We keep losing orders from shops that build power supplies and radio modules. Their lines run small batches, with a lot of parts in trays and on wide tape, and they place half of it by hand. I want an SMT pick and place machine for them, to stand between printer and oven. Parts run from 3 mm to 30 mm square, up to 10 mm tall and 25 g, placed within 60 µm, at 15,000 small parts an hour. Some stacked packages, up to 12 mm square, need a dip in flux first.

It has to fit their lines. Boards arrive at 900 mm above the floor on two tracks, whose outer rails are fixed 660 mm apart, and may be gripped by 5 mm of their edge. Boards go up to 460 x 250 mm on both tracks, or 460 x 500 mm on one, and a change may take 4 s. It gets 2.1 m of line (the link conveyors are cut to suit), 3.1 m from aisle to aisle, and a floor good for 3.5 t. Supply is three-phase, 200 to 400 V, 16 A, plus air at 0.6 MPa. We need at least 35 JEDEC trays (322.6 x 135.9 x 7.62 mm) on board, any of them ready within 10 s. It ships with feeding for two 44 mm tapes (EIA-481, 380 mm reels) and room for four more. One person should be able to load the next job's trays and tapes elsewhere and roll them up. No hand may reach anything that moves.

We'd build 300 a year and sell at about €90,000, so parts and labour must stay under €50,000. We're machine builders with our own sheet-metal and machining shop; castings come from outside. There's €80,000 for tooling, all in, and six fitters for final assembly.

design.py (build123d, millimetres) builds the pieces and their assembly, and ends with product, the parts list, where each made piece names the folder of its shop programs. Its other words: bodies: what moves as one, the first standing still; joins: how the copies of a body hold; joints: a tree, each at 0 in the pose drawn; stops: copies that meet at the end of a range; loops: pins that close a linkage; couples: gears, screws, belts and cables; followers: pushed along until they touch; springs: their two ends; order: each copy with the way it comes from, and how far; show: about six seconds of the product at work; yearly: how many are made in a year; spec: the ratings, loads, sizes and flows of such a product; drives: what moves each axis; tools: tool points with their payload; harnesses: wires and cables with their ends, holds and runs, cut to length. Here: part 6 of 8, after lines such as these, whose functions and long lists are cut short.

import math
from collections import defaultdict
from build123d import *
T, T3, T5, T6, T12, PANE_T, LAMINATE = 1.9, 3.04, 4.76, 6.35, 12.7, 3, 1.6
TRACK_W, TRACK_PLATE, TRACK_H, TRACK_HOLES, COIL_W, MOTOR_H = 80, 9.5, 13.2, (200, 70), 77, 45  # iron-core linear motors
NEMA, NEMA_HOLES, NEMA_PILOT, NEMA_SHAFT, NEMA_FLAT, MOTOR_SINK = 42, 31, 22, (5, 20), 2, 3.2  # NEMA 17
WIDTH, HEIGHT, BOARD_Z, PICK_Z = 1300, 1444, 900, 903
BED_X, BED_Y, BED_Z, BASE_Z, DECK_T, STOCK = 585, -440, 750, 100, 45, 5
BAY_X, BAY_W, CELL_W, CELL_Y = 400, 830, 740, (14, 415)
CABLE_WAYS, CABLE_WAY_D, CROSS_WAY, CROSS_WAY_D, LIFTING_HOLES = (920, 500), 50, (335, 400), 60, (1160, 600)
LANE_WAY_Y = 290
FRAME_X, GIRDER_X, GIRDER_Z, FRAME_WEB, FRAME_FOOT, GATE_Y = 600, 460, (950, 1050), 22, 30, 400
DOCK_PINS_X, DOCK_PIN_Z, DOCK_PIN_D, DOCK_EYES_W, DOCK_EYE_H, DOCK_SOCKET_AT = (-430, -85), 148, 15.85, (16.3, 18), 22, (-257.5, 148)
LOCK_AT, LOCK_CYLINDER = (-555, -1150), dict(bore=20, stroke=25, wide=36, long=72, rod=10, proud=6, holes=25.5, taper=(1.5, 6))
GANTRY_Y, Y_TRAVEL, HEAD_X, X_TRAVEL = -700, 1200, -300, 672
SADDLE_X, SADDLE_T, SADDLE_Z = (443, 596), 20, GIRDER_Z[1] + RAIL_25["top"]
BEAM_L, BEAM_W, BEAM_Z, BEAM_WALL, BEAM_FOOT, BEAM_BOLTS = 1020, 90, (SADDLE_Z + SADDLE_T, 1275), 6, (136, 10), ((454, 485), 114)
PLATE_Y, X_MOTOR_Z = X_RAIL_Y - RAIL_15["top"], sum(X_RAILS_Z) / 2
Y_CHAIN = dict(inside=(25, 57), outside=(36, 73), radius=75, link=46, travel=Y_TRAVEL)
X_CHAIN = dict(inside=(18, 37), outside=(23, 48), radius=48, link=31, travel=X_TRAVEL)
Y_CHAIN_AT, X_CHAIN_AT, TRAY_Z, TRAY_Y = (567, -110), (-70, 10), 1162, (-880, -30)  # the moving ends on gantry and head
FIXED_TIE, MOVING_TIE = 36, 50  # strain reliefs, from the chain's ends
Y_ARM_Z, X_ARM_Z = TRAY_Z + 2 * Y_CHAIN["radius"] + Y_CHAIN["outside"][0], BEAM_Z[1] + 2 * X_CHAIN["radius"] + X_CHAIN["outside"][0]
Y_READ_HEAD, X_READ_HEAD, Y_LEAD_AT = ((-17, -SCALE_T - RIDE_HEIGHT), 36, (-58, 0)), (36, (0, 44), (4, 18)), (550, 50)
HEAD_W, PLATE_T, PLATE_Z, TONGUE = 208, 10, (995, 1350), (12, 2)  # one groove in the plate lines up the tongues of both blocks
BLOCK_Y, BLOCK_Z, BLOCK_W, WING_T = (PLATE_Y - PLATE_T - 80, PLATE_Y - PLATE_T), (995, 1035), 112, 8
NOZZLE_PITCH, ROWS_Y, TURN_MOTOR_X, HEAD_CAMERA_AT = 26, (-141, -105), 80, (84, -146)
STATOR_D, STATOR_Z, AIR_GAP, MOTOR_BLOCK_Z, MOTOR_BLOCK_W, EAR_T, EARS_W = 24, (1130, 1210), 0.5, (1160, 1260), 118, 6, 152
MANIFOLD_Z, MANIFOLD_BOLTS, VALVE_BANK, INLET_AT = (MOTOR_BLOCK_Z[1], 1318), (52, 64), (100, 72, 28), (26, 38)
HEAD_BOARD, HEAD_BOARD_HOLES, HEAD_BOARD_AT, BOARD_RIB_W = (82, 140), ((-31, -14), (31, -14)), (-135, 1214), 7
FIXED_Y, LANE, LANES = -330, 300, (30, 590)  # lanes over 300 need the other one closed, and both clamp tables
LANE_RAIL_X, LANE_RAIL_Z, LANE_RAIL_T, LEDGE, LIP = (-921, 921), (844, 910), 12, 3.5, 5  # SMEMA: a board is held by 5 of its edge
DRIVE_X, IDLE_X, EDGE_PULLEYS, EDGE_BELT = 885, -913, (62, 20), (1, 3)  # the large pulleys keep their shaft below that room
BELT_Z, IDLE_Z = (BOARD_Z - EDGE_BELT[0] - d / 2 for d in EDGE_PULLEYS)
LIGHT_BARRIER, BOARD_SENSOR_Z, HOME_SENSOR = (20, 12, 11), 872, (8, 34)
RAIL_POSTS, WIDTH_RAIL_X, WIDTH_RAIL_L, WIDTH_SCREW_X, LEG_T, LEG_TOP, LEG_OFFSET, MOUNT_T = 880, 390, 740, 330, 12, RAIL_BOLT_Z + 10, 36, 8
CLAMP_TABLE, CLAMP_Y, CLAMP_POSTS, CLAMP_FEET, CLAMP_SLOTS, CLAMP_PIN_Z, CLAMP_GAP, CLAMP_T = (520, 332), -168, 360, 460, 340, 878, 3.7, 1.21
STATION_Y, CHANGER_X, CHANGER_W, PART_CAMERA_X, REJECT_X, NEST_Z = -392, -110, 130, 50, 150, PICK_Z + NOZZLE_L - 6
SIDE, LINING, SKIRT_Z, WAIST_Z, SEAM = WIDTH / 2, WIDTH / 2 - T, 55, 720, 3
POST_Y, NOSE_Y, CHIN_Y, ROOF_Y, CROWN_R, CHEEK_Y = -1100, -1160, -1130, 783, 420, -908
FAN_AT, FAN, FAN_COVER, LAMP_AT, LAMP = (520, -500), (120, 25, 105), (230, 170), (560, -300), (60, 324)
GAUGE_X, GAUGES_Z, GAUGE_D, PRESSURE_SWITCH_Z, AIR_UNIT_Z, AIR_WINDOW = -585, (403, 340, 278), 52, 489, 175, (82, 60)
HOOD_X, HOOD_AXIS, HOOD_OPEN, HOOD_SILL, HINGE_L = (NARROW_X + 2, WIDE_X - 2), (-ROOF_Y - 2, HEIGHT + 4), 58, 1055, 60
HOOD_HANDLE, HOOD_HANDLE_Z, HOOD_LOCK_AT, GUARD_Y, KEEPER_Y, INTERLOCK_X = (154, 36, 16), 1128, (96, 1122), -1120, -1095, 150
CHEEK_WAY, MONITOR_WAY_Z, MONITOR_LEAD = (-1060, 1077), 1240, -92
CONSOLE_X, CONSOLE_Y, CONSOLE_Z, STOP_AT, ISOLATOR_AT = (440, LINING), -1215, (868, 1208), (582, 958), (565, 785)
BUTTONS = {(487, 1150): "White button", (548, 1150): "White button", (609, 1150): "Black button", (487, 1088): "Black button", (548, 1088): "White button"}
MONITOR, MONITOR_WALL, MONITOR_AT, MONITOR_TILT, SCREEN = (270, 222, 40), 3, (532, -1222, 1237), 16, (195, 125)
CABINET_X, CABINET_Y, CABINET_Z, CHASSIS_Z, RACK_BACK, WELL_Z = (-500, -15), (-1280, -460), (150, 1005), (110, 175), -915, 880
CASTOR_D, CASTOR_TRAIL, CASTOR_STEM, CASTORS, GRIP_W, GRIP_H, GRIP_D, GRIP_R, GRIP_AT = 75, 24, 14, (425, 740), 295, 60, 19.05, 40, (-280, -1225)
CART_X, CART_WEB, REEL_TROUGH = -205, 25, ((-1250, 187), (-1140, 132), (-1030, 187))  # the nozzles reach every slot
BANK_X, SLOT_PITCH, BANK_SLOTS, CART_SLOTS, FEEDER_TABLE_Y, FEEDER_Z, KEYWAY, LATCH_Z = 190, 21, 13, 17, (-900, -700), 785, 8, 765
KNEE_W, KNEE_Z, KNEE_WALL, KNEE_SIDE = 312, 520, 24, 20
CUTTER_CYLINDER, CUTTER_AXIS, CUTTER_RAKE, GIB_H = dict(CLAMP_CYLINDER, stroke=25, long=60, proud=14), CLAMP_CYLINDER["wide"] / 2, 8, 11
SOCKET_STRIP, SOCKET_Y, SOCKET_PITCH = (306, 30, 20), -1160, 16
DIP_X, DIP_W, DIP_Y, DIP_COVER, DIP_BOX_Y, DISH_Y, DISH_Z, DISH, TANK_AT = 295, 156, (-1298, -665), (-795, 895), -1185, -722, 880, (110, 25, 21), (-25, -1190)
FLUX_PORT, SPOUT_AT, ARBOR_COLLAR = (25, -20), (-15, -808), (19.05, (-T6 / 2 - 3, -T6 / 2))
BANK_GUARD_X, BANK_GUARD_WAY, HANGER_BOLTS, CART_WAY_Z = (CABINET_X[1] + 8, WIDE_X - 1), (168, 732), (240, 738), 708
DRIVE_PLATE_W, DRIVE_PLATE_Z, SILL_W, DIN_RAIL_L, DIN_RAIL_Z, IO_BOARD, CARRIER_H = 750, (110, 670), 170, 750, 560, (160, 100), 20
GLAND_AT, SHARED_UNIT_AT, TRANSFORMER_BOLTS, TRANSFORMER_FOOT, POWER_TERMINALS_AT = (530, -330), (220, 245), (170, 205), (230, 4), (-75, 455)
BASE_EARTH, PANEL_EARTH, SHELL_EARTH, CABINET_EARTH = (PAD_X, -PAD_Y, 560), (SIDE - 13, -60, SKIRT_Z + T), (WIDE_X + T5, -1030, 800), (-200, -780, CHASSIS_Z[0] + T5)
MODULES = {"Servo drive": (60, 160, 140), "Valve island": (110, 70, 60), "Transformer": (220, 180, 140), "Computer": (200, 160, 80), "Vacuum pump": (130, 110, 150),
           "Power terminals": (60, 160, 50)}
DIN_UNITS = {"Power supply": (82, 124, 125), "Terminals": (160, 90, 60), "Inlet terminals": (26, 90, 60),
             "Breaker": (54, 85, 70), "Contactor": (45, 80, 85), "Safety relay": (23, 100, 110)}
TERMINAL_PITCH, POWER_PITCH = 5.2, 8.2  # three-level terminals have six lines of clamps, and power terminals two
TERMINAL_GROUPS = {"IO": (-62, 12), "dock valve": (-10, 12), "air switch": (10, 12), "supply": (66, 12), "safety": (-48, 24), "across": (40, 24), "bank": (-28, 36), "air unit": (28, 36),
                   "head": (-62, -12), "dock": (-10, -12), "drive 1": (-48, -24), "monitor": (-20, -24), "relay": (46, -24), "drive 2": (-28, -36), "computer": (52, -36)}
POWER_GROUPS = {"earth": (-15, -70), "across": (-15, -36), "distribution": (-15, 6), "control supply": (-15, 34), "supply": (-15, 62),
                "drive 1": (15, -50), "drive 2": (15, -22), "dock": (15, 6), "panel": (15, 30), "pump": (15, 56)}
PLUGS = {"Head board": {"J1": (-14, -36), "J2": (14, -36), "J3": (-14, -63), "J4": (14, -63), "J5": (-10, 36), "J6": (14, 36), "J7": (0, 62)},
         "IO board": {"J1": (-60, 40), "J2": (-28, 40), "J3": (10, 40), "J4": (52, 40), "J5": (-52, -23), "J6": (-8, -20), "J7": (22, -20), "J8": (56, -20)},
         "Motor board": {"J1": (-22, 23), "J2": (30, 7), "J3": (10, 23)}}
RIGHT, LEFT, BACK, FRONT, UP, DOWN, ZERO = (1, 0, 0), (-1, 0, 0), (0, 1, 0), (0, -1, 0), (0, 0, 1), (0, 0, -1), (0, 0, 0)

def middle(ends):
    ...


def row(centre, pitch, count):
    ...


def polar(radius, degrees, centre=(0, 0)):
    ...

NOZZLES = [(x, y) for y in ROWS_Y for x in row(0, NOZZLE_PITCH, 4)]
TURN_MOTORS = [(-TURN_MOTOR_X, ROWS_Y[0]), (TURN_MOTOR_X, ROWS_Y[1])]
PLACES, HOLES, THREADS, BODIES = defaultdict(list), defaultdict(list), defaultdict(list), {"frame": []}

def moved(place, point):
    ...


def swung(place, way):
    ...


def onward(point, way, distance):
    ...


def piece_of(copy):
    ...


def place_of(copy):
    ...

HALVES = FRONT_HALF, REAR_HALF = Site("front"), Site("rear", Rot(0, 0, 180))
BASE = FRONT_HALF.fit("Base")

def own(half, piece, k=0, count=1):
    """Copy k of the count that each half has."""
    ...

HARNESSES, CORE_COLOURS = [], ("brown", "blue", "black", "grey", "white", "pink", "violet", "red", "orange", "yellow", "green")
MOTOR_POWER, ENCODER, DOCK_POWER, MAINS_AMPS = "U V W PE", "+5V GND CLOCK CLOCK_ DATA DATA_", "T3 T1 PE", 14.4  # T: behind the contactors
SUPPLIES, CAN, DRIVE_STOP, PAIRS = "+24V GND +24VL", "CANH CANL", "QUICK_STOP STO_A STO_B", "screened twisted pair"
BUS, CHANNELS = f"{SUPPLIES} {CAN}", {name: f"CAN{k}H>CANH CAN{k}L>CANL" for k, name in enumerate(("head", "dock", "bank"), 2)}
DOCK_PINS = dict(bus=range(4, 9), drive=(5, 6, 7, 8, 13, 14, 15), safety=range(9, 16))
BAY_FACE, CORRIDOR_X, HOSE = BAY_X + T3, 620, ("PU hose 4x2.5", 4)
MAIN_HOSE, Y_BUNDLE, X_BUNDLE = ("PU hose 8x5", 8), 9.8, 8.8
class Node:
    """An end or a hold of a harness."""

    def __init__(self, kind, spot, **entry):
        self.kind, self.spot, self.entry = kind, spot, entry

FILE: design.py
class Loom:
    """A harness, laid out in a site's coordinates, and fitted after a copy, or after the latest step."""

    def __init__(self, site, name, after=None):
        self.site, self.names = site, {}
        self.harness = {"name": f"{site.name} {name}", "after": after or site.steps[-1]["put"][0], "ends": {}, "holds": {}, "runs": [], "cables": [], "wires": []}
        HARNESSES.append(self.harness)

    def name(self, node):
        if node not in self.names:
            self.names[node] = f"{node.kind[0]}{len(self.harness[node.kind]) + 1}"
            self.harness[node.kind][self.names[node]] = node.entry
        return self.names[node]

    def end(self, copy, at, out, by="lead", row=None, **more):
        at = self.site.point(at)
        return Node("ends", at, on=copy, by=by, at=at, out=self.site.way(out), **({"row": self.site.way(row)} if row else {}), **more)

    def end_of(self, copy, at, out, by="lead", **more):
        """In the copy's own coordinates."""
        at = moved(place_of(copy), at)
        return Node("ends", at, on=copy, by=by, at=at, out=swung(place_of(copy), out), **more)

    def socket(self, board, ref):
        return Node("ends", moved(place_of(board), (*PLUGS[piece_of(board)][ref], 14)), board=board, ref=ref, keyed="by a numbered sleeve")

    def clamps(self, copy, u=0, v=0, by="ferrule", along=BACK, pitch=3.5):
        """Terminals or a socket on the front of a unit in a bay."""
        place = place_of(copy)
        at = moved(place, (u, v, {**MODULES, **DIN_UNITS}[piece_of(copy)][2]))
        return Node("ends", at, on=copy, by=by, at=at, out=swung(place, UP), row=swung(place, along), **({"pitch": pitch} if by == "ferrule" else {}))

    def terminal(self, half, group):
        """24 V and signals."""
        return self.clamps(own(half, "Terminals"), *TERMINAL_GROUPS[group], along=RIGHT, pitch=TERMINAL_PITCH)

    def power_terminal(self, half, group):
        """200 V and earth."""
        return self.clamps(own(half, "Power terminals"), *POWER_GROUPS[group], pitch=POWER_PITCH)

    def hold(self, copy, at, along):
        """Without a copy, a loose breakout."""
        at = self.site.point(at)
        return Node("holds", at, **({"by": "glue", "on": copy} if copy else {}), at=at, along=self.site.way(along))

    def tie(self, copy, at, along):
        at = self.site.point(at)
        return Node("holds", at, tie=copy, at=at, along=self.site.way(along))

    def chain(self, copy, size, arm, at, way, radius):
        """at is the moving end, way points to the bend, and radius is the bundle's. Gives the strain reliefs."""
        (high, _), (room, _) = size["outside"], size["inside"]
        spot = moved(place_of(copy), (-FIXED_TIE, 0, (high - room) / 2 + 2 + radius))
        ties = Node("holds", spot, tie=copy, at=spot, along=self.site.way(way)), self.tie(arm, onward(onward(at, way, -MOVING_TIE), DOWN, radius), way)
        return self.run(*ties, length=round(size["travel"] / 2 + 2 * size["link"] + math.pi * size["radius"]) + FIXED_TIE + MOVING_TIE - 6, chain=True)

    def run(self, *way, length=None, **more):
        """Nodes, and the points between them; a free length follows the points, with their corners rounded."""
        via, line = [self.name(way[0])], [way[0].spot]
        for step in way[1:]:
            line.append(step.spot if isinstance(step, Node) else self.site.point(step))
            if isinstance(step, Node):
                via += [length or round(sum(map(math.dist, line, line[1:]))), *line[1:-1], self.name(step)]
                line = [step.spot]
        self.harness["runs"].append({"via": via, **more})
        return way[0], way[-1]

    @staticmethod
    def cores(nets, *pins):
        return [(net, *[str(end[k] if end else k + 1) for end in pins], "green-yellow" if net == "PE" else CORE_COLOURS[k]) for k, net in enumerate(nets.split())]

    def cable(self, ends, kind, nets, amps, pins=None, far_pins=None):
        """kind begins with the cores' section; pins count from 1 unless they are given."""
        cores = [[*core, amps * (core[0] != "PE")] for core in self.cores(nets, pins, far_pins)]
        self.harness["cables"].append({"kind": f"{len(cores)}x{kind}", "from": self.name(ends[0]), "to": self.name(ends[1]), "cores": cores})

    def line(self, ends, kind, d):
        """A hose or a ready-made cable."""
        self.harness["cables"].append({"kind": kind, "d": d, "from": self.name(ends[0]), "to": self.name(ends[1])})

    def wires(self, ends, size, nets, amps, pins=None, far_pins=None):
        for net, first, second, colour in self.cores(nets, pins, far_pins):
            self.harness["wires"].append([net, f"{self.name(ends[0])}.{first}", f"{self.name(ends[1])}.{second}", f"{size} {colour}", amps * (net != "PE")])

    def earth(self, *way):
        self.wires(self.run(*way), "2.5 mm2", "PE", 0)


def latest(piece, back=0):
    return f"{piece}-{len(PLACES[piece]) - back}"


def on_horn(loom, y, z, radius):
    """A tie mount on the horn's outer face."""
    return loom.hold(BASE, (BED_X + radius - (BED_Z - z) * math.tan(math.radians(1)), y, z), FRONT)


def sensor_lead(loom, copy):
    return loom.end_of(copy, (0, 0, -HOME_SENSOR[1]), DOWN)


def strip_lead(loom, copy):
    return loom.end_of(copy, (SOCKET_STRIP[0] / 2 - 14, SOCKET_STRIP[1] / 2, SOCKET_STRIP[2] / 2), BACK)


def wire_head(head):
    """Each board serves the four nozzles, their valves and the turning motor on its side."""
    for side, board in ((-1, latest("Head board", 1)), (1, latest("Head board"))):
        nozzles = sorted((at for at in NOZZLES if at[0] * side > 0), key=lambda at: (abs(at[0]), side * at[1]))
        for k, (x, y) in enumerate(nozzles, 1):
            loom, upper = Loom(head, f"nozzle motor {NOZZLES.index((x, y)) + 1}"), k < 3
            stator, lane, reach, low = latest("Nozzle motor", 1 - ROWS_Y.index(y)), y - 9.5, side * (90 if upper else 84), STATOR_Z[0] - (20 if upper else 12)
            past = lane - 5 * upper  # the inner motors' leads pass clear of the outer nozzles' springs
            way = (reach - side * 4, past, HEAD_BOARD_AT[1] + PLUGS["Head board"][f"J{k}"][1] - 6), (reach, past, low + 24), (reach - side * 16, past, low), (x + side * 8, past, low + 2)
            ends = loom.run(loom.socket(board, f"J{k}"), *way, loom.end(stator, (x, lane, STATOR_Z[0]), DOWN, "mould"))
            loom.wires(ends, "AWG28", f"Z{k}_SIN Z{k}_COS Z{k}_U Z{k}_V Z{k}_W +3V3 GND", 0.5, (1, 2, 4, 5, 6, 7, 8))
        loom, (x, y), top = Loom(head, f"turn motor {(side + 3) // 2}"), TURN_MOTORS[side > 0], HEAD_BOARD_AT[1] + PLUGS["Head board"]["J5"][1]
        hold = loom.hold(latest("Head plate"), (side * 92, BLOCK_Y[1] - 2.5, 1100), DOWN)
        motor = loom.end(latest("Turn motor", side < 0), (x + side * NEMA / 2, y, 1005), (side, 0, 0), "mould")
        ends = loom.run(loom.socket(board, "J5"), (side * 92, -135, top - 8), (side * 92, -92, 1180), hold, (side * 110, -96, 1055), (side * 114, y, 1012), motor)
        loom.wires(ends, "AWG28", "TURN_B2 TURN_B1 TURN_A1 TURN_A2 +3V3 GND TURN_A TURN_B", 0.7)
        loom = Loom(head, f"valves {(side + 3) // 2}")
        bank = loom.end(latest("Valve bank"), (side * VALVE_BANK[0] / 2, middle(ROWS_Y), MANIFOLD_Z[1] + 11), (side, 0, 0), "mould")
        lane = HEAD_BOARD_AT[0] + side * 26
        ends = loom.run(loom.socket(board, "J6"), (side * 92, lane, top + 4), (side * 88, lane, 1305), (side * 76, middle(ROWS_Y), 1327), bank)
        loom.wires(ends, "AWG28", " ".join(f"VALVE{k}_LOW +24VF" for k in range(1, 5)), 0.05)

def wire_gantry(half, head):
    """From the bay up the side frame, through the Y chain to the beam, and through the X chain to the head. Four open nozzles lose 4 kPa in the vacuum hose."""
    loom, beam, plate, frame = Loom(half, "gantry"), latest("Beam"), latest("Head plate"), own(half, "Side frame")
    trunk, drives = loom.hold(None, (605, -300, 470), UP), [own(half, "Servo drive", k, 2) for k in (0, 1)]
    (y_power, y_count), (x_power, x_count) = ([loom.clamps(drive, 0, v) for v in (10, 55)] for drive in drives)
    bus, video = loom.terminal(half, "head"), loom.clamps(own(half, "Computer"), -80, 50, "SMA")
    ports = [loom.clamps(own(half, "Valve island"), u, v, "fitting") for u, v in ((-45, -25), (-45, -5))]  # vacuum and blow-off
    for end, (y, z) in zip((y_power, y_count, x_power, x_count), [(y, z) for y in (-255, -180) for z in (318, 360)]):
        loom.run(end, (600, y, z), trunk)
    loom.run(bus, (520, -152, 520), (540, -190, 420), (598, -285, 410), trunk, cover="sleeve")
    for end, *way in ((video, (570, -85, 350)), (ports[0], (560, 140, 395), (590, -200, 400)), (ports[1], (555, 140, 415), (585, -200, 415))):
        loom.run(end, *way, (598, -285, 410), trunk)
    outside = FRAME_X + Y_BUNDLE + 1
    rise = (CORRIDOR_X, -372, 720), (CORRIDOR_X - 6, -375, 945), loom.hold(frame, (outside, -290, 968), BACK), (outside + T3, -75, 985)
    rise += loom.hold(latest("Chain tray"), (outside + T3, -55, 1140), UP), (606, -62, 1204), (574, -110, 1196)

    loom.site = half.at(Pos(0, GANTRY_Y, 0))
    fixed, moving = loom.chain(latest("Y chain"), Y_CHAIN, latest("Beam arm"), (*Y_CHAIN_AT, Y_ARM_Z), FRONT, Y_BUNDLE)
    down, along = loom.hold(beam, (505, BEAM_W / 2 + 4, 1192), DOWN), loom.hold(beam, (400, X_CHAIN_AT[1], BEAM_Z[1] + X_BUNDLE + 1), LEFT)
    loom.run(moving, (555, 45, 1325), (512, 56, 1255), down)
    y_coil = loom.run(down, (511, 50, 1160), (544, 50, 1128), loom.end(latest("Y coil"), (*Y_LEAD_AT, SADDLE_Z), UP))[1]
    way = (535, 35, 1330), (425, 56, 1265), loom.hold(beam, (410, BEAM_W / 2 + 3, 1190), DOWN), (398, 80, 1125), (378, 55, 1072), (392, 4, 1060)
    y_reader = loom.run(moving, *way, loom.end(latest("Y read head"), (GIRDER_X + Y_READ_HEAD[0][0], 0, 1060), LEFT))[1]
    loom.run(moving, (546, 0, 1330), (460, X_CHAIN_AT[1], 1290), along, cover="ties")
    loom.site = half
    loom.run(trunk, *rise, fixed, cover="ties")

    loom.site = head
    fixed, moving = loom.chain(latest("X chain"), X_CHAIN, latest("Chain arm"), (*X_CHAIN_AT, X_ARM_Z), LEFT, X_BUNDLE)
    crest = loom.hold(plate, (72, PLATE_Y - PLATE_T / 2, PLATE_Z[1] + 4.5), FRONT)
    loom.run(along, fixed, cover="ties")
    x_coil = loom.run(moving, (45, 0, 1375), (62, -58, 1330), loom.end(latest("X coil"), (60, PLATE_Y + 6.5, X_MOTOR_Z + COIL_W / 2), UP))[1]
    x_reader = loom.run(moving, (25, 0, 1378), (12, -38, 1340), loom.end(latest("X read head"), (8, PLATE_Y + 25, BEAM_Z[1] + 18), UP))[1]
    loom.run(moving, (55, -5, 1378), crest, cover="sleeve")
    bank, inlet = latest("Valve bank"), (INLET_AT[0], middle(ROWS_Y), MANIFOLD_Z[1] + INLET_AT[1])
    node = loom.run(crest, (62, -114, 1352), loom.end(bank, onward(inlet, (1, 0, -1), 6.5), RIGHT))[1]
    loom.cable((bus, node), f"0.14 {PAIRS} robot cable", CHANNELS["head"], 0.05, (4, 5))
    for side, way in ((-1, [(55, -142, 1360), (-50, -142, 1358)]), (1, [(84, -115, 1352)])):
        plug = loom.run(crest, *way, (side * 96, -135, 1325), (side * 96, -135, 1282), loom.socket(latest("Head board", side < 0), "J7"), cover="twisted")[1]
        loom.wires((bus, plug), "0.5 mm2 flex", SUPPLIES, 2)
        loom.wires((plug, node), "0.5 mm2 flex", CAN, 0.05, (4, 5))
        if side < 0:
            loom.wires((plug, node), "0.5 mm2 flex", "ADDRESS>GND", 0.01, (6,), (3,))  # tells this board from its twin on the bus
    loom.wires((plug, node), "0.5 mm2 flex", "GND +24VL", 0.1, (2, 3), (3, 4))  # for the vacuum sensors and their bus node
    for port, rise, hose in zip(ports, (0, 13), (MAIN_HOSE, HOSE)):
        loom.line((port, loom.run(moving, (16, -8, 1378), (26, -70, inlet[2] + rise + 3), loom.end(bank, onward(inlet, (0, 8, rise), 1), BACK, "fitting"))[1]), *hose)
    camera = loom.run(crest, (66, -150, 1345), (45, -172, 1290), (42, -174.5, 1200), (70, -165, 1125), loom.end(latest("Head camera"), (HEAD_CAMERA_AT[0], HEAD_CAMERA_AT[1] - 10, BLOCK_Z[1] + 42), UP))[1]
    for ends, section, amps in (((y_power, y_coil), 0.75, 4.5), ((x_power, x_coil), 0.5, 2.3)):
        loom.cable(ends, f"{section} screened robot cable", MOTOR_POWER, amps)
    for ends in ((y_count, y_reader), (x_count, x_reader)):
        loom.cable(ends, f"0.14 {PAIRS} robot cable", ENCODER, 0.1)
    loom.line((video, camera), "coax", 2.8)


def wire_bay(half):
    """Supplies within the bay, and the computer's bus."""
    supply, board = own(half, "Power supply"), own(half, "IO board")
    drive_power, supply_in, supply_out = ("T1 T2 PE", "L3 L1 PE", "+24VL GND") if half is FRONT_HALF else ("T2 T3 PE", "T3 T1 PE", "+24V GND")
    for k, y in enumerate((-250, -170)):
        loom, drive, group = Loom(half, f"drive supply {k + 1}"), own(half, "Servo drive", k, 2), f"drive {k + 1}"
        way = (530, -125 + 28 * k, 430), (580, -135 + 20 * k, 330), (630, y + 15, 255)
        loom.cable(loom.run(loom.power_terminal(half, group), *way, loom.clamps(drive, -15, -50)), "1.5 cable", drive_power, 4)
        loom, way = Loom(half, f"drive control {k + 1}"), ((535, -120 + 14 * k, 515), (560, -118 + 12 * k, 330), (605, y + 40, 245 - 20 * (1 - k)))
        loom.cable(loom.run(loom.terminal(half, group), *way, loom.clamps(drive, 15, -50)), f"0.14 {PAIRS} cable", f"GND +24VL {CAN} {DRIVE_STOP}", 0.5)
    loom = Loom(half, "supply inlet")
    loom.cable(loom.run(loom.power_terminal(half, "supply"), (560, -10, 475), (595, 35, 520), loom.clamps(supply, 0, -30)), "1.5 cable", supply_in, 2.7)
    loom = Loom(half, "24 V supply")
    loom.wires(loom.run(loom.terminal(half, "supply"), (560, -5, 575), (570, 40, 588), loom.clamps(supply, 0, 30), cover="sleeve"), "2.5 mm2", supply_out, 12)
    loom = Loom(half, "computer supply")
    ends = loom.run(loom.terminal(half, "computer"), (550, -22, 515), (555, -5, 370), loom.clamps(own(half, "Computer"), 0, 50), cover="ties")
    loom.cable(ends, "0.75 cable", "+24VL GND", 2.5)
    loom.cable(ends, f"0.14 {PAIRS} cable", " ".join([CAN, *[net.partition(">")[0] for pair in CHANNELS.values() for net in pair.split()]]), 0.05, range(3, 11), range(3, 11))
    loom = Loom(half, "IO supply")
    ends = loom.run(loom.socket(board, "J5"), (480, -295, 555), (510, -165, 570), loom.terminal(half, "IO"), cover="twisted")
    loom.wires(ends, "0.75 mm2", BUS, 4)
    if half is REAR_HALF:
        loom.wires(ends, "0.75 mm2", "ADDRESS>GND", 0.01, (6,), (6,))  # tells this board from its twin on the bus
    loom = Loom(half, "valves")
    way = (485, -235, 615), (470, -150, 650), loom.hold(own(half, "Drive plate"), (BAY_FACE + 3.5, 50, 655), BACK), (425, 362, 645), (440, 372, 500), (490, 325, 460), (510, 250, 445)
    ends = loom.run(loom.socket(board, "J3"), *way, loom.clamps(own(half, "Valve island"), 40, 10))
    if half is FRONT_HALF:
        loom.cable(ends, "0.25 cable", "CLAMP_LOW +24V CUTTER_LOW +24V DOCK_LOW +24VL BLOW_LOW +24V", 0.05)
    else:  # its dock valve is the air unit's
        loom.cable(ends, "0.25 cable", " ".join(f"{name}_LOW +24V" for name in ("CLAMP", "CUTTER", "BLOW")), 0.05, *[(1, 2, 3, 4, 7, 8)] * 2)
        loom.wires(loom.run(ends[0], (490, -235, 608), (510, -105, 595), loom.terminal(half, "dock valve")), "0.25 mm2", "DOCK_LOW +24VL", 0.05, (5, 6))


def wire_lane(half):
    """What stands on the deck is reached through its holes, and through the cell below it."""
    board, island, rail = (own(half, piece) for piece in ("IO board", "Valve island", "Fixed rail"))

    def cross_way(turn):
        y, z = polar(16, turn, (-CROSS_WAY[0], CROSS_WAY[1]))
        return (450, y, z), (330, y, z)

    def lane_way(side):
        return loom.hold(BASE, (side * (CABLE_WAY_D / 2 - 3), -LANE_WAY_Y, BED_Z - 20), UP)

    loom, outside, belt_motor = Loom(half, "belt motor"), FIXED_Y - LANE_RAIL_T - 2.5, own(half, "Stepper", len(HALVES))
    way = (490, -312, 605), (590, -352, 680), (600, -350, 830), loom.hold(rail, (680, outside, 858), RIGHT), loom.end(belt_motor, (DRIVE_X - NEMA / 2, -358, BELT_Z), LEFT)
    loom.cable(loom.run(loom.socket(board, "J1"), *way), "0.25 cable", "BELT_B2 BELT_B1 BELT_A1 BELT_A2", 1.2)
    loom = Loom(half, "width motor")
    way = (482, -275, 612), (460, -262, 690), (458, -268, 780), loom.hold(BASE, (467, -365, BED_Z + 2.5), FRONT), (440, -418, 765)
    loom.cable(loom.run(loom.socket(board, "J2"), *way, loom.end(own(half, "Stepper"), (WIDTH_SCREW_X + NEMA / 2, -422, 772), RIGHT)), "0.25 cable", "WIDTH_B2 WIDTH_B1 WIDTH_A1 WIDTH_A2", 1.2)
    loom = Loom(half, "board sensors", own(half, "Home sensor"))
    plug, fork = loom.socket(board, "J6"), loom.hold(BASE, (0, -LANE_WAY_Y - CABLE_WAY_D / 2 + 3.5, BED_Z - 20), UP)
    _, breakout = loom.run(plug, (482, -262, 532), loom.hold(None, (487, -285, 490), FRONT))
    spare, _ = loom.run(loom.socket(board, "J8"), (482, -200, 528), (487, -240, 492), breakout)  # its supply pins feed the home sensor
    loom.run(breakout, (485, -330, 450), *cross_way(90), (20, -315, 600), fork, cover="ties")
    for k, (side, net) in enumerate(((-1, "ENTRY_24"), (1, "EXIT_24"))):
        sensor = loom.end(own(half, "Board sensor", k, 2), (side * 282, FIXED_Y + 7.5, BOARD_SENSOR_Z - LIGHT_BARRIER[1] / 2), DOWN)
        _, deck = loom.run(fork, (side * 25, -315, 775), loom.hold(BASE, (side * 140, -338, BED_Z + 2), RIGHT))
        loom.run(deck, (side * 275, -322, 766), sensor, length=226)
        loom.cable((plug, sensor), "0.14 cable", f"+24VL GND {net}", 0.02, (1, 2, 3 + k))
    home = loom.run(deck, (230, -345, 756), (280, -372, 790), (318, -378, 828), sensor_lead(loom, own(half, "Home sensor")))[1]
    loom.wires((spare, home), "0.25 mm2", "+24VL GND", 0.01)
    loom.wires((plug, home), "0.25 mm2", "HOME_24", 0.01, (6,), (3,))
    if half is REAR_HALF:
        loom.wires(loom.run(plug, (490, -250, 548), (520, -85, 572), loom.terminal(half, "air switch")), "0.25 mm2", "AIR_24", 0.01, (5,))
    loom = Loom(half, "part camera", own(half, "Clamp cylinder"))
    way = (560, -45, 370), (500, -120, 450), (500, -310, 420), *cross_way(0), (30, -285, 560), lane_way(1), (22, -290, 784)
    loom.line(loom.run(loom.clamps(own(half, "Computer"), -45, 50, "SMA"), *way, loom.end(own(half, "Part camera"), (PART_CAMERA_X, STATION_Y + 30, 785), BACK)), "coax", 2.8)
    loom = Loom(half, "clamp hose", own(half, "Clamp cylinder"))
    way = (505, 145, 450), (480, -100, 475), (500, -335, 450), *cross_way(160), (5, -290, 540), lane_way(-1), (-10, -255, 780)
    loom.line(loom.run(loom.clamps(island, -45, 20, "fitting"), *way, loom.end(own(half, "Clamp cylinder"), (0, CLAMP_Y - 22.5, 765), FRONT, "fitting")), *HOSE)
    loom = Loom(half, "clamp return hose", own(half, "Clamp cylinder"))
    way = (515, 160, 410), (500, -100, 480), (490, -325, 455), *cross_way(130), (10, -265, 540), loom.hold(BASE, (0, CABLE_WAY_D / 2 - 3 - LANE_WAY_Y, BED_Z - 20), UP), (5, -250, 785)
    loom.line(loom.run(loom.clamps(island, -25, -20, "fitting"), *way, loom.end(own(half, "Clamp cylinder"), (0, CLAMP_Y - 22.5, 780), FRONT, "fitting")), *HOSE)
    loom = Loom(half, "cutter hose")
    way = (570, 165, 455), (585, -100, 640), (475, -235, 665), (470, -245, 790), loom.hold(BASE, (478, -400, BED_Z + 2), FRONT), (400, -478, 770)
    loom.line(loom.run(loom.clamps(island, -25, 20, "fitting"), *way, loom.end(own(half, "Cutter cylinder"), (BANK_X + 22.5, -485, BED_Z + CUTTER_AXIS), RIGHT, "fitting")), *HOSE)
    loom, (x, z) = Loom(half, "dock"), DOCK_SOCKET_AT
    fork = loom.hold(None, (485, -200, 415), FRONT)
    way = (500, -320, 390), loom.hold(BASE, (CELL_W / 2 + 13, -CROSS_WAY[0], CROSS_WAY[1] - CROSS_WAY_D / 2 + 8), LEFT), (x + 40, -330, z + 20)
    signals, _ = loom.run(loom.terminal(half, "dock"), (555, -90, 535), (530, -130, 440), fork, cover="ties")
    power, _ = loom.run(loom.power_terminal(half, "dock"), (525, -75, 432), (515, -140, 418), fork)
    _, socket = loom.run(fork, *way, loom.end(own(half, "Dock socket"), (x, BED_Y, z), BACK), cover="ties")
    loom.cable((power, socket), "0.75 cable", DOCK_POWER, 2)
    loom.cable((signals, socket), f"0.5 {PAIRS} cable", f"{SUPPLIES} {CHANNELS['dock']}", 2, far_pins=DOCK_PINS["bus"])
    loom.cable((signals, socket), "0.14 cable", f"DOOR_A DOOR_A_ DOOR_B DOOR_B_ {DRIVE_STOP}", 0.05, range(6, 13), DOCK_PINS["safety"])


def wire_covers(half):
    """These lines run forward along the horn and the side frame."""
    board = own(half, "IO board")

    def forward(loom, k, radius):
        z = 700 - 25 * k
        return (598, -410, z - 15), on_horn(loom, -540, z, radius), (612, -640, z + 35), (CORRIDOR_X + 5, -700, 810 - 15 * k), (CORRIDOR_X, -880, 930 - 30 * k)

    loom = Loom(half, "buttons")
    plug, fork = loom.socket(board, "J7"), loom.hold(None, (548, -1090, 1135), FRONT)
    feed, _ = loom.run(plug, (540, -235, 560), *forward(loom, 1, 2.5), (585, -1000, 1090), fork, cover="sleeve")
    for k, ((x, z), piece) in enumerate(BUTTONS.items()):
        like = [at for at, other in BUTTONS.items() if other == piece]
        button = loom.end(own(half, piece, like.index((x, z)), len(like)), (x, CONSOLE_Y + 28, z), BACK, "ferrule", RIGHT, pitch=8)
        loom.run(fork, (x, -1150, max(z, 1108)), button)
        net, pin = (("HALT", 3), ("RESET", 4), ("ENABLE", 5), ("UNDOCK", 6), ("ENABLE", 5))[k]
        loom.wires((feed, button), "0.14 mm2", "+24VL", 0.05)  # looped from button to button
        loom.harness["wires"].append([f"{net}_24", f"{loom.name(plug)}.{pin}", f"{loom.name(button)}.2", "0.14 mm2 blue", 0.01])
        feed = button
    loom = Loom(half, "safety")
    starts, fork = loom.terminal(half, "safety"), loom.hold(None, (585, -980, 900), FRONT)
    loom.run(starts, (560, -140, 585), *forward(loom, 2, 4), fork, cover="ties")
    stop = loom.run(fork, loom.end(own(half, "Stop button"), (STOP_AT[0], CONSOLE_Y + 28, STOP_AT[1]), BACK, "ferrule", RIGHT, pitch=4))[1]
    way = (540, -1055, 1000), (450, *CHEEK_WAY), (340, *CHEEK_WAY), (230, KEEPER_Y - 6, HOOD_SILL + 22)
    switch = loom.run(fork, *way, loom.end(own(half, "Interlock"), (INTERLOCK_X + 18, KEEPER_Y - 6, HOOD_SILL + 22), RIGHT))[1]
    loom.cable((starts, stop), "0.25 cable", "STOP_A STOP_A_ STOP_B STOP_B_", 0.05)
    loom.cable((starts, switch), "0.25 cable", "HOOD_A HOOD_A_ HOOD_B HOOD_B_", 0.05, (5, 6, 7, 8))
    x, z = list(BUTTONS)[1]  # the reset button's second contact
    reset = loom.run(fork, (570, -1080, 1100), (x, -1150, z - 8), loom.end(own(half, "White button", 1, 3), (x, CONSOLE_Y + 28, z - 8), BACK, "ferrule", RIGHT, pitch=8))[1]
    loom.cable((starts, reset), "0.25 cable", "RESET RESET_", 0.05, (9, 10))
    loom, panel = Loom(half, "monitor"), own(half, "Touch panel")
    fork = loom.hold(None, (622, -220, 635), FRONT)
    start, _ = loom.run(loom.clamps(own(half, "Computer"), 45, 50, "USB-C"), (600, 35, 380), (630, -150, 620), fork)
    feed, _ = loom.run(loom.terminal(half, "monitor"), (570, -100, 545), (612, -160, 622), fork)
    _, screen = loom.run(fork, *forward(loom, 0, 4.5), (560, -1030, 1200), (MONITOR_AT[0], -1110, MONITOR_WAY_Z), loom.end_of(panel, (0, MONITOR_LEAD, 0), DOWN), cover="ties")
    loom.line((start, screen), "USB cable", 4.5)
    loom.cable((feed, screen), "0.34 cable", "+24VL GND", 0.42)
    loom = Loom(half, "fan and lamp")
    plug, fork = loom.socket(board, "J4"), loom.hold(own(half, "Wide wall"), (LINING - 3.5, -430, 1360), UP)
    loom.run(plug, (560, -215, 625), (635, -410, 660), loom.hold(own(half, "Wide wall"), (LINING - 3.5, -425, 735), UP), fork, cover="ties")
    fan = loom.run(fork, (625, -450, 1400), (575, -492, 1405), loom.end(own(half, "Fan"), (FAN_AT[0] + 45, FAN_AT[1], HEIGHT), DOWN))[1]
    loom.cable((plug, fan), "0.14 cable", "FAN_LOW +24VL", 0.2)
    if half is FRONT_HALF:
        lamp = loom.run(fork, (625, -400, 1400), (570, -315, 1390), loom.end("Signal lamp-1", (*LAMP_AT, HEIGHT - 14), DOWN, "JST XH 4", RIGHT))[1]
        loom.cable((plug, lamp), "0.14 cable", "RED_LOW AMBER_LOW GREEN_LOW +24VL", 0.1, (3, 5, 7, 8))


def wire_mains():
    """Inlet terminals, main switch, breaker, transformer, second breaker and contactors in turn; then across to the left bay. The earth passes through only the first of them."""
    loom, (x, y), inlet = Loom(FRONT_HALF, "mains"), GLAND_AT, "Inlet terminals-1"
    gland = Node("holds", (x, y, DRIVE_PLATE_Z[0]), by="Mains gland-1", at=(x, y, DRIVE_PLATE_Z[0]), along=UP)
    outside = Node("ends", (x, y, 30), by="open", at=(x, y, 30), out=UP)

    def phases(name):
        return f"{name}1 {name}2 {name}3"

    def switch(loom, z, k):
        back = loom.end("Isolator block-1", (ISOLATOR_AT[0], POST_Y + T + 55, ISOLATOR_AT[1] + 20 * k), BACK, "ferrule", RIGHT, pitch=8)
        return on_horn(loom, -520, z, 4.3), (636, -700, z + 30), (630, -860, z + 120), (575, -960, ISOLATOR_AT[1] + 20 * k - 15), back

    loom.cable(loom.run(outside, gland, (x + 15, y - 12, 300), (x + 15, y - 20, 510), loom.clamps(inlet, -6, -25)), "2.5 cable", f"{phases('IN')} PE", MAINS_AMPS)
    loom = Loom(FRONT_HALF, "inlet")
    loom.cable(loom.run(loom.clamps(inlet, -6, 25), (565, -355, 570), (598, -415, 375), *switch(loom, 330, -1)), "2.5 cable", phases("IN"), MAINS_AMPS)
    loom = Loom(FRONT_HALF, "main switch")
    loom.cable(loom.run(loom.clamps("Breaker-1", 0, 25), (590, 115, 570), (636, -250, 520), *switch(loom, 480, 1)), "2.5 cable", phases("ON"), MAINS_AMPS)
    links = [("breaker", "P", ("Breaker-1", 0, -25), ("Transformer-1", -60, 55), (535, 130, 520), (600, 155, 325)),
             ("transformer", "S", ("Transformer-1", 60, 55), ("Breaker-2", 0, -25), (600, 285, 325), (545, 329, 520)),
             ("second breaker", "L", ("Breaker-2", -10, 25), ("Contactor-1", 0, -22), (570, 312, 585), (570, 200, 540)),
             ("contactors", "K", ("Contactor-1", -14, 26), ("Contactor-2", 0, -26), (548, 178, 584), (548, 236, 536))]
    for name, net, first, second, *way in links:
        loom = Loom(FRONT_HALF, name)
        loom.cable(loom.run(loom.clamps(*first), *way, loom.clamps(*second)), "2.5 cable", phases(net), MAINS_AMPS)
    feeds = [("distribution", "T", ("Contactor-2", -8, 22), (560, 225, 610), (600, 60, 630), (595, -55, 540), (545, -68, 475)),
             ("control supply", "L", ("Breaker-2", 10, 25), (590, 332, 590), (612, 150, 500), (545, -32, 465))]
    for name, net, first, *way in feeds:
        loom = Loom(FRONT_HALF, name)
        loom.cable(loom.run(loom.clamps(*first), *way, loom.power_terminal(FRONT_HALF, name)), "2.5 cable", phases(net), MAINS_AMPS)
    loom = Loom(FRONT_HALF, "safety relay")
    ends = loom.run(loom.clamps("Safety relay-1", 0, -25), (580, 272, 520), (585, 50, 490), (545, -25, 530), loom.terminal(FRONT_HALF, "relay"))
    loom.cable(ends, "0.25 cable", f"+24VL GND STOP_A LOOP_A_ STOP_B LOOP_B_ RESET RESET_ {DRIVE_STOP}", 0.3)
    loom = Loom(FRONT_HALF, "contactor coils")
    relay, fork = loom.run(loom.clamps("Safety relay-1", 0, 25), (560, 278, 590), loom.hold(None, (565, 255, 595), FRONT))
    first, second = (loom.run(fork, (555, y, 585), loom.clamps(f"Contactor-{k + 1}", 14, 10))[1] for k, y in enumerate((204, 236)))
    loom.wires((relay, first), "0.5 mm2", "COIL1 GND FEEDBACK", 0.15, (1, 2, 5))
    loom.wires((relay, second), "0.5 mm2", "COIL2 GND FEEDBACK_", 0.15, (3, 4, 6))
    loom.wires((first, second), "0.5 mm2", "MIRRORS", 0.05, (4,), (4,))
    loom = Loom(FRONT_HALF, "left bay")
    way = (570, -100, 465), (560, 150, 475), (490, 335, 420), (330, 335, 400), (-330, 335, 400), (-530, 335, 400), (-590, 180, 450), (-555, 115, 468)
    ends = loom.run(loom.power_terminal(FRONT_HALF, "across"), *way, loom.power_terminal(REAR_HALF, "across"), cover="ties")
    loom.cable(ends, "2.5 cable", f"{phases('T')} PE", 9.6)
    loom.cable(ends, "0.75 cable", "L1 L2", 0.6, (5, 6), (5, 6))
    loom, (y, z) = Loom(FRONT_HALF, "left bay 24 V"), polar(17, 190, CROSS_WAY)
    way = (565, -30, 570), (540, 130, 500), (480, y - 5, z + 25), (330, y, z), (-330, y, z), (-515, y, z), (-580, 100, 520), (-555, 40, 578)
    ends = loom.run(loom.terminal(FRONT_HALF, "across"), *way, loom.terminal(REAR_HALF, "across"), cover="ties")
    loom.cable(ends, "2.5 cable", SUPPLIES, 12)
    loom.cable(ends, f"0.14 {PAIRS} cable", f"{CAN} LOOP_A LOOP_A_ LOOP_B LOOP_B_ RESET RESET_ {DRIVE_STOP}", 0.05, range(4, 15), range(4, 15))
    FRONT_HALF.earth_screw(BASE_EARTH, LEFT, BASE)
    loom = Loom(FRONT_HALF, "main earth")
    star, shell = loom.clamps(inlet, 7, 0), loom.end(latest("Cheek", 1), SHELL_EARTH, BACK, "ring M4", RIGHT)
    ways = [((530, -345, 560), (584, -395, 560), loom.end(BASE, BASE_EARTH, BACK, "ring M4", RIGHT)),
            ((520, -315, 565), (510, -165, 482), loom.power_terminal(FRONT_HALF, "earth")),
            ((540, -310, 520), (610, 180, 310), loom.clamps("Transformer-1", 0, 55)),
            ((550, -360, 540), (594, -425, 420), on_horn(loom, -520, 400, 2), (636, -700, 430), (630, -860, 520), (560, -950, 740), (420, -975, 798), shell)]
    for pin, way in enumerate(ways, 1):
        loom.wires(loom.run(star, *way), "2.5 mm2", "PE", 0, (pin,))
    loom = Loom(REAR_HALF, "pump")
    loom.cable(loom.run(loom.power_terminal(REAR_HALF, "pump"), (540, -12, 435), (600, 200, 315), loom.clamps("Vacuum pump-1", 0, 40)), "1.5 cable", "L1 L2 PE", 0.6)


def earth_side_panel(half, panel):
    """Long enough to set the panel down beside the bay."""
    loom = Loom(half, "panel earth", own(half, "Panel post"))
    loom.earth(loom.power_terminal(half, "panel"), (560, -50, 435), (625, -100, 380), (630, -280, 160), (PANEL_EARTH[0], PANEL_EARTH[1] - 70, 70), loom.end(panel, PANEL_EARTH, FRONT, "ring M4", UP))


def pipe_air():
    """The air unit feeds the left bay's valve island with 0.5 MPa and its blow-off gallery with 0.05, and the pump its vacuum gallery; all go on to the right bay."""
    loom = Loom(REAR_HALF, "vacuum")
    loom.line(loom.run(loom.clamps("Vacuum pump-1", 40, 40, "fitting"), (605, 255, 315), (570, 225, 390), loom.clamps("Valve island-2", 15, -20, "fitting")), *MAIN_HOSE)
    for name, v, (y, z) in (("air across", 22, polar(18, 90, CROSS_WAY)), ("vacuum across", -22, polar(14, 300, CROSS_WAY))):
        loom = Loom(FRONT_HALF, name)
        way = (515, 215, 420 + v), (495, y, z), (330, y, z), (-330, y, z), (-545, y, z), (-610, 100, 440 + v), (-530, -175, 420 + v)
        loom.line(loom.run(loom.clamps("Valve island-1", -8, v, "fitting"), *way, loom.clamps("Valve island-2", -8, v, "fitting")), *MAIN_HOSE)

    x, back, top = -GAUGE_X, -POST_Y - T - 60, AIR_UNIT_Z + 45  # as the left bay sees them
    loom = Loom(REAR_HALF, "air supply")
    inlet = REAR_HALF.point((x + 30, back + 25, 30))
    loom.line(loom.run(Node("ends", inlet, by="open", at=inlet, out=UP), loom.end("Air unit-1", (x + 30, back + 25, AIR_UNIT_Z - 45), DOWN, "fitting")), *MAIN_HOSE)
    loom = Loom(REAR_HALF, "air main")
    way = (x + 40, 950, 200), (636, 820, 270), (636, 680, 320), on_horn(loom, 520, 340, 4), (588, 410, 360), (540, 245, 440)
    loom.line(loom.run(loom.end("Air unit-1", (x + 30, back, AIR_UNIT_Z), FRONT, "fitting"), *way, loom.clamps("Valve island-2", 20, 25, "fitting")), *MAIN_HOSE)
    loom = Loom(REAR_HALF, "blow-off")
    way = (x + 25, 960, 190), (636, 820, 300), (636, 680, 350), on_horn(loom, 520, 370, 2), (588, 410, 385), (530, 240, 425)
    loom.line(loom.run(loom.end("Air unit-1", (x + 8, back, AIR_UNIT_Z), FRONT, "fitting"), *way, loom.clamps("Valve island-2", 20, 3, "fitting")), *HOSE)
    loom, (y, z) = Loom(FRONT_HALF, "blow-off across"), (-CROSS_WAY[0], CROSS_WAY[1])
    way = (520, 175, 425), (500, -100, 450), (480, y, z), (330, y, z), (-330, y, z), (-490, y, z), (-520, -210, 420)
    loom.line(loom.run(loom.clamps("Valve island-1", -8, 0, "fitting"), *way, loom.clamps("Valve island-2", -8, 0, "fitting")), *HOSE)
    instruments = [(f"Gauge-{k}", z, 28) for k, z in enumerate(GAUGES_Z, 1)] + [("Pressure switch-1", PRESSURE_SWITCH_Z - 5, 30)]
    for k, (copy, z, deep) in enumerate(sorted(instruments, key=lambda instrument: instrument[1])):
        loom, port = Loom(REAR_HALF, f"hose of {copy}"), (x - 15 + 17 * k, back + 10, top)
        loom.line(loom.run(loom.end("Air unit-1", port, UP, "fitting"), (port[0], back + 2, z - 12), loom.end(copy, (x, -POST_Y - deep, z), FRONT, "fitting")), *HOSE)
    loom = Loom(REAR_HALF, "air unit")
    start, fork = loom.terminal(REAR_HALF, "air unit"), loom.hold(None, (625, 940, 480), BACK)
    loom.run(start, (580, -30, 590), (595, 410, 500), on_horn(loom, 520, 480, 4), (636, 680, 480), (636, 830, 480), fork, cover="ties")
    loom.cable((start, loom.run(fork, loom.end("Pressure switch-1", (x, -POST_Y - 30, PRESSURE_SWITCH_Z + 5), FRONT))[1]), "0.14 cable", "+24VL GND AIR_24", 0.03)
    loom.cable((start, loom.run(fork, (600, 985, 440), (565, 990, 215), loom.end("Air unit-1", (x - 25, back, AIR_UNIT_Z + 20), FRONT))[1]), "0.14 cable", "DOCK_LOW +24VL", 0.05, (4, 5))

    for k, z in enumerate((55, 100)):
        side, port = (LOCK_AT[0] - 18, LOCK_AT[1], z), (GAUGE_X - 25, POST_Y + T - 18, AIR_UNIT_Z + 13 - 26 * k)
        drop = (port[0] - 6, -1165 + 10 * k, port[2] - 10), (-632 + 14 * k, -1165, z + 22)
        loom = Loom(FRONT_HALF, f"dock lock hose {k + 1}")
        loom.line(loom.run(loom.end("Air unit-1", port, FRONT, "fitting"), *drop, loom.end("Lock cylinder-1", side, LEFT, "fitting")), *HOSE)
        loom, level = Loom(FRONT_HALF, f"hose {k + 1} to the rear dock lock"), AIR_UNIT_Z + 4 - 8 * k
        way = (540, 250, 420 - 20 * k), (585, 410, 320 - 20 * k), on_horn(loom, 520, 300 - 20 * k, 2), (634, 680, 270 - 20 * k), (634, 830, 230 - 20 * k), (x + 25, 1040, level)
        way += (x + 25, -POST_Y + 10, level), *[(-u, -v, w) for u, v, w in drop]
        loom.line(loom.run(loom.clamps("Valve island-1", 20, -5 - 20 * k, "fitting"), *way, loom.end("Lock cylinder-2", REAR_HALF.point(side), RIGHT, "fitting")), *HOSE)


def wire_unit(site, group, motor, lead, way, strip, plug_way):
    """A feeder or the dip unit: the motor's lead leaves it at lead, and its tail is plugged into the nearest socket once it is on the bank."""
    loom, board = Loom(site, f"lead of {motor}"), latest("Motor board")
    loom.wires(loom.run(loom.socket(board, "J2"), *way, loom.end(motor, lead, FRONT, "mould"), cover="sleeve"), "AWG26", "AXIS_B2 AXIS_B1 AXIS_A1 AXIS_A2", 0.7)
    loom, x = Loom(site, f"tail of {board}"), SOCKET_PITCH * round(moved(place_of(strip).inverse(), site.point(plug_way[-1]))[0] / SOCKET_PITCH)
    plug = loom.end_of(strip, (x, SOCKET_STRIP[1] / 2 + 3, SOCKET_STRIP[2] / 2), BACK, "M8 5", after=f"@{site.name} {group}")
    loom.wires(loom.run(loom.socket(board, "J1"), *plug_way, plug, cover="twisted"), "0.34 mm2", BUS, 1)


def wire_dosing_valve(site):
    """It is plugged into the tank's foot as the cover goes on."""
    loom, (x, y) = Loom(site, "dosing valve"), TANK_AT
    way = (8, -1270, 745), (-8, -1212, 752), (-10, -1200, FEEDER_Z + T12 + 8), (x - 25, y - 45, 830), (x, y - 8, 855)
    valve = loom.end("Flux tank-1", (x, y - 6, DIP_COVER[1] - 14), DOWN, "JST PH 2", RIGHT)
    loom.wires(loom.run(loom.socket(latest("Motor board"), "J3"), *way, valve, cover="sleeve"), "AWG24", "DOSE_LOW +24VF", 0.08)


def pipe_flux(site, cover, tank, spout):
    loom, top = Loom(site, "flux hose"), DIP_COVER[1]
    way = (TANK_AT[0], TANK_AT[1] + 30, top - 42), loom.hold(cover, (TANK_AT[0], -1000, top - T - 2), BACK), (SPOUT_AT[0], SPOUT_AT[1] - 25, top - 36)
    loom.line(loom.run(loom.end(tank, (TANK_AT[0], TANK_AT[1] + 5, top - 14), DOWN, "fitting"), *way, loom.end(spout, (*SPOUT_AT, top - 8), DOWN, "fitting")), *HOSE)


def through_guard(dx, dz):
    return BANK_X + BANK_GUARD_WAY[0] + dx, FEEDER_TABLE_Y[0], BANK_GUARD_WAY[1] + dz


def wire_bank(half):
    """The bus goes along the knee to the strip of sockets."""
    loom = Loom(half, "tape bank")
    way = (515, -112, 600), (475, -215, 665), (465, -242, 700), (474, -262, 775), loom.hold(BASE, (487, -350, BED_Z + 4), FRONT), (450, -460, 760)
    way += *[loom.hold(own(half, "Knee"), (BANK_X + KNEE_W / 2 + 3.5, y, 738), FRONT) for y in (-600, -820)], through_guard(-2, 3), (345, -1000, 732)
    ends = loom.run(loom.terminal(half, "bank"), *way, strip_lead(loom, own(half, "Socket strip")))
    loom.cable(ends, f"0.5 {PAIRS} cable", f"{SUPPLIES} {CHANNELS['bank']}", 3)


def wire_cart(site, strip, frame):
    """The strip's lead is threaded through the wall, and then clamped in the plug."""
    loom, (x, z), web = Loom(site, "cart"), DOCK_SOCKET_AT, CART_X - GRIP_W / 2 - CART_WEB + T3 + 3.5
    way = (x - 20, -620, z), (web + 15, -725, 230), loom.hold(frame, (web, -730, 430), UP), (web + 3, -760, 685), loom.hold(frame, (web, -950, 710), FRONT), (web + 22, -1080, 733)
    ends = loom.run(loom.end("Dock plug-2", (x, CABINET_Y[1] - T5 - 30, z), FRONT, "ferrule", RIGHT, pitch=3.5), *way, strip_lead(loom, strip))
    loom.cable(ends, f"0.5 {PAIRS} cable", BUS, 2, DOCK_PINS["bus"])


def pipe_flux_air():
    loom, (x, y) = Loom(FRONT_HALF, "flux tank air"), onward(TANK_AT, FLUX_PORT, 1)
    way = (575, 185, 450), (590, -100, 650), (478, -232, 668), (476, -243, 785), loom.hold(BASE, (455, -415, BED_Z + 2), FRONT), (400, -560, 735)
    way += loom.hold("Knee-1", (BANK_X + KNEE_W / 2 + 2, -800, 722), FRONT), through_guard(3, -4), (382, -990, 780), (382, -1170, 900), (372, y, 965)
    tank = loom.end("Flux tank-1", (DIP_X + x + 5, y, DIP_COVER[1] + 75), RIGHT, "fitting")
    loom.line(loom.run(loom.clamps("Valve island-1", -25, 0, "fitting"), *way, tank), *HOSE)
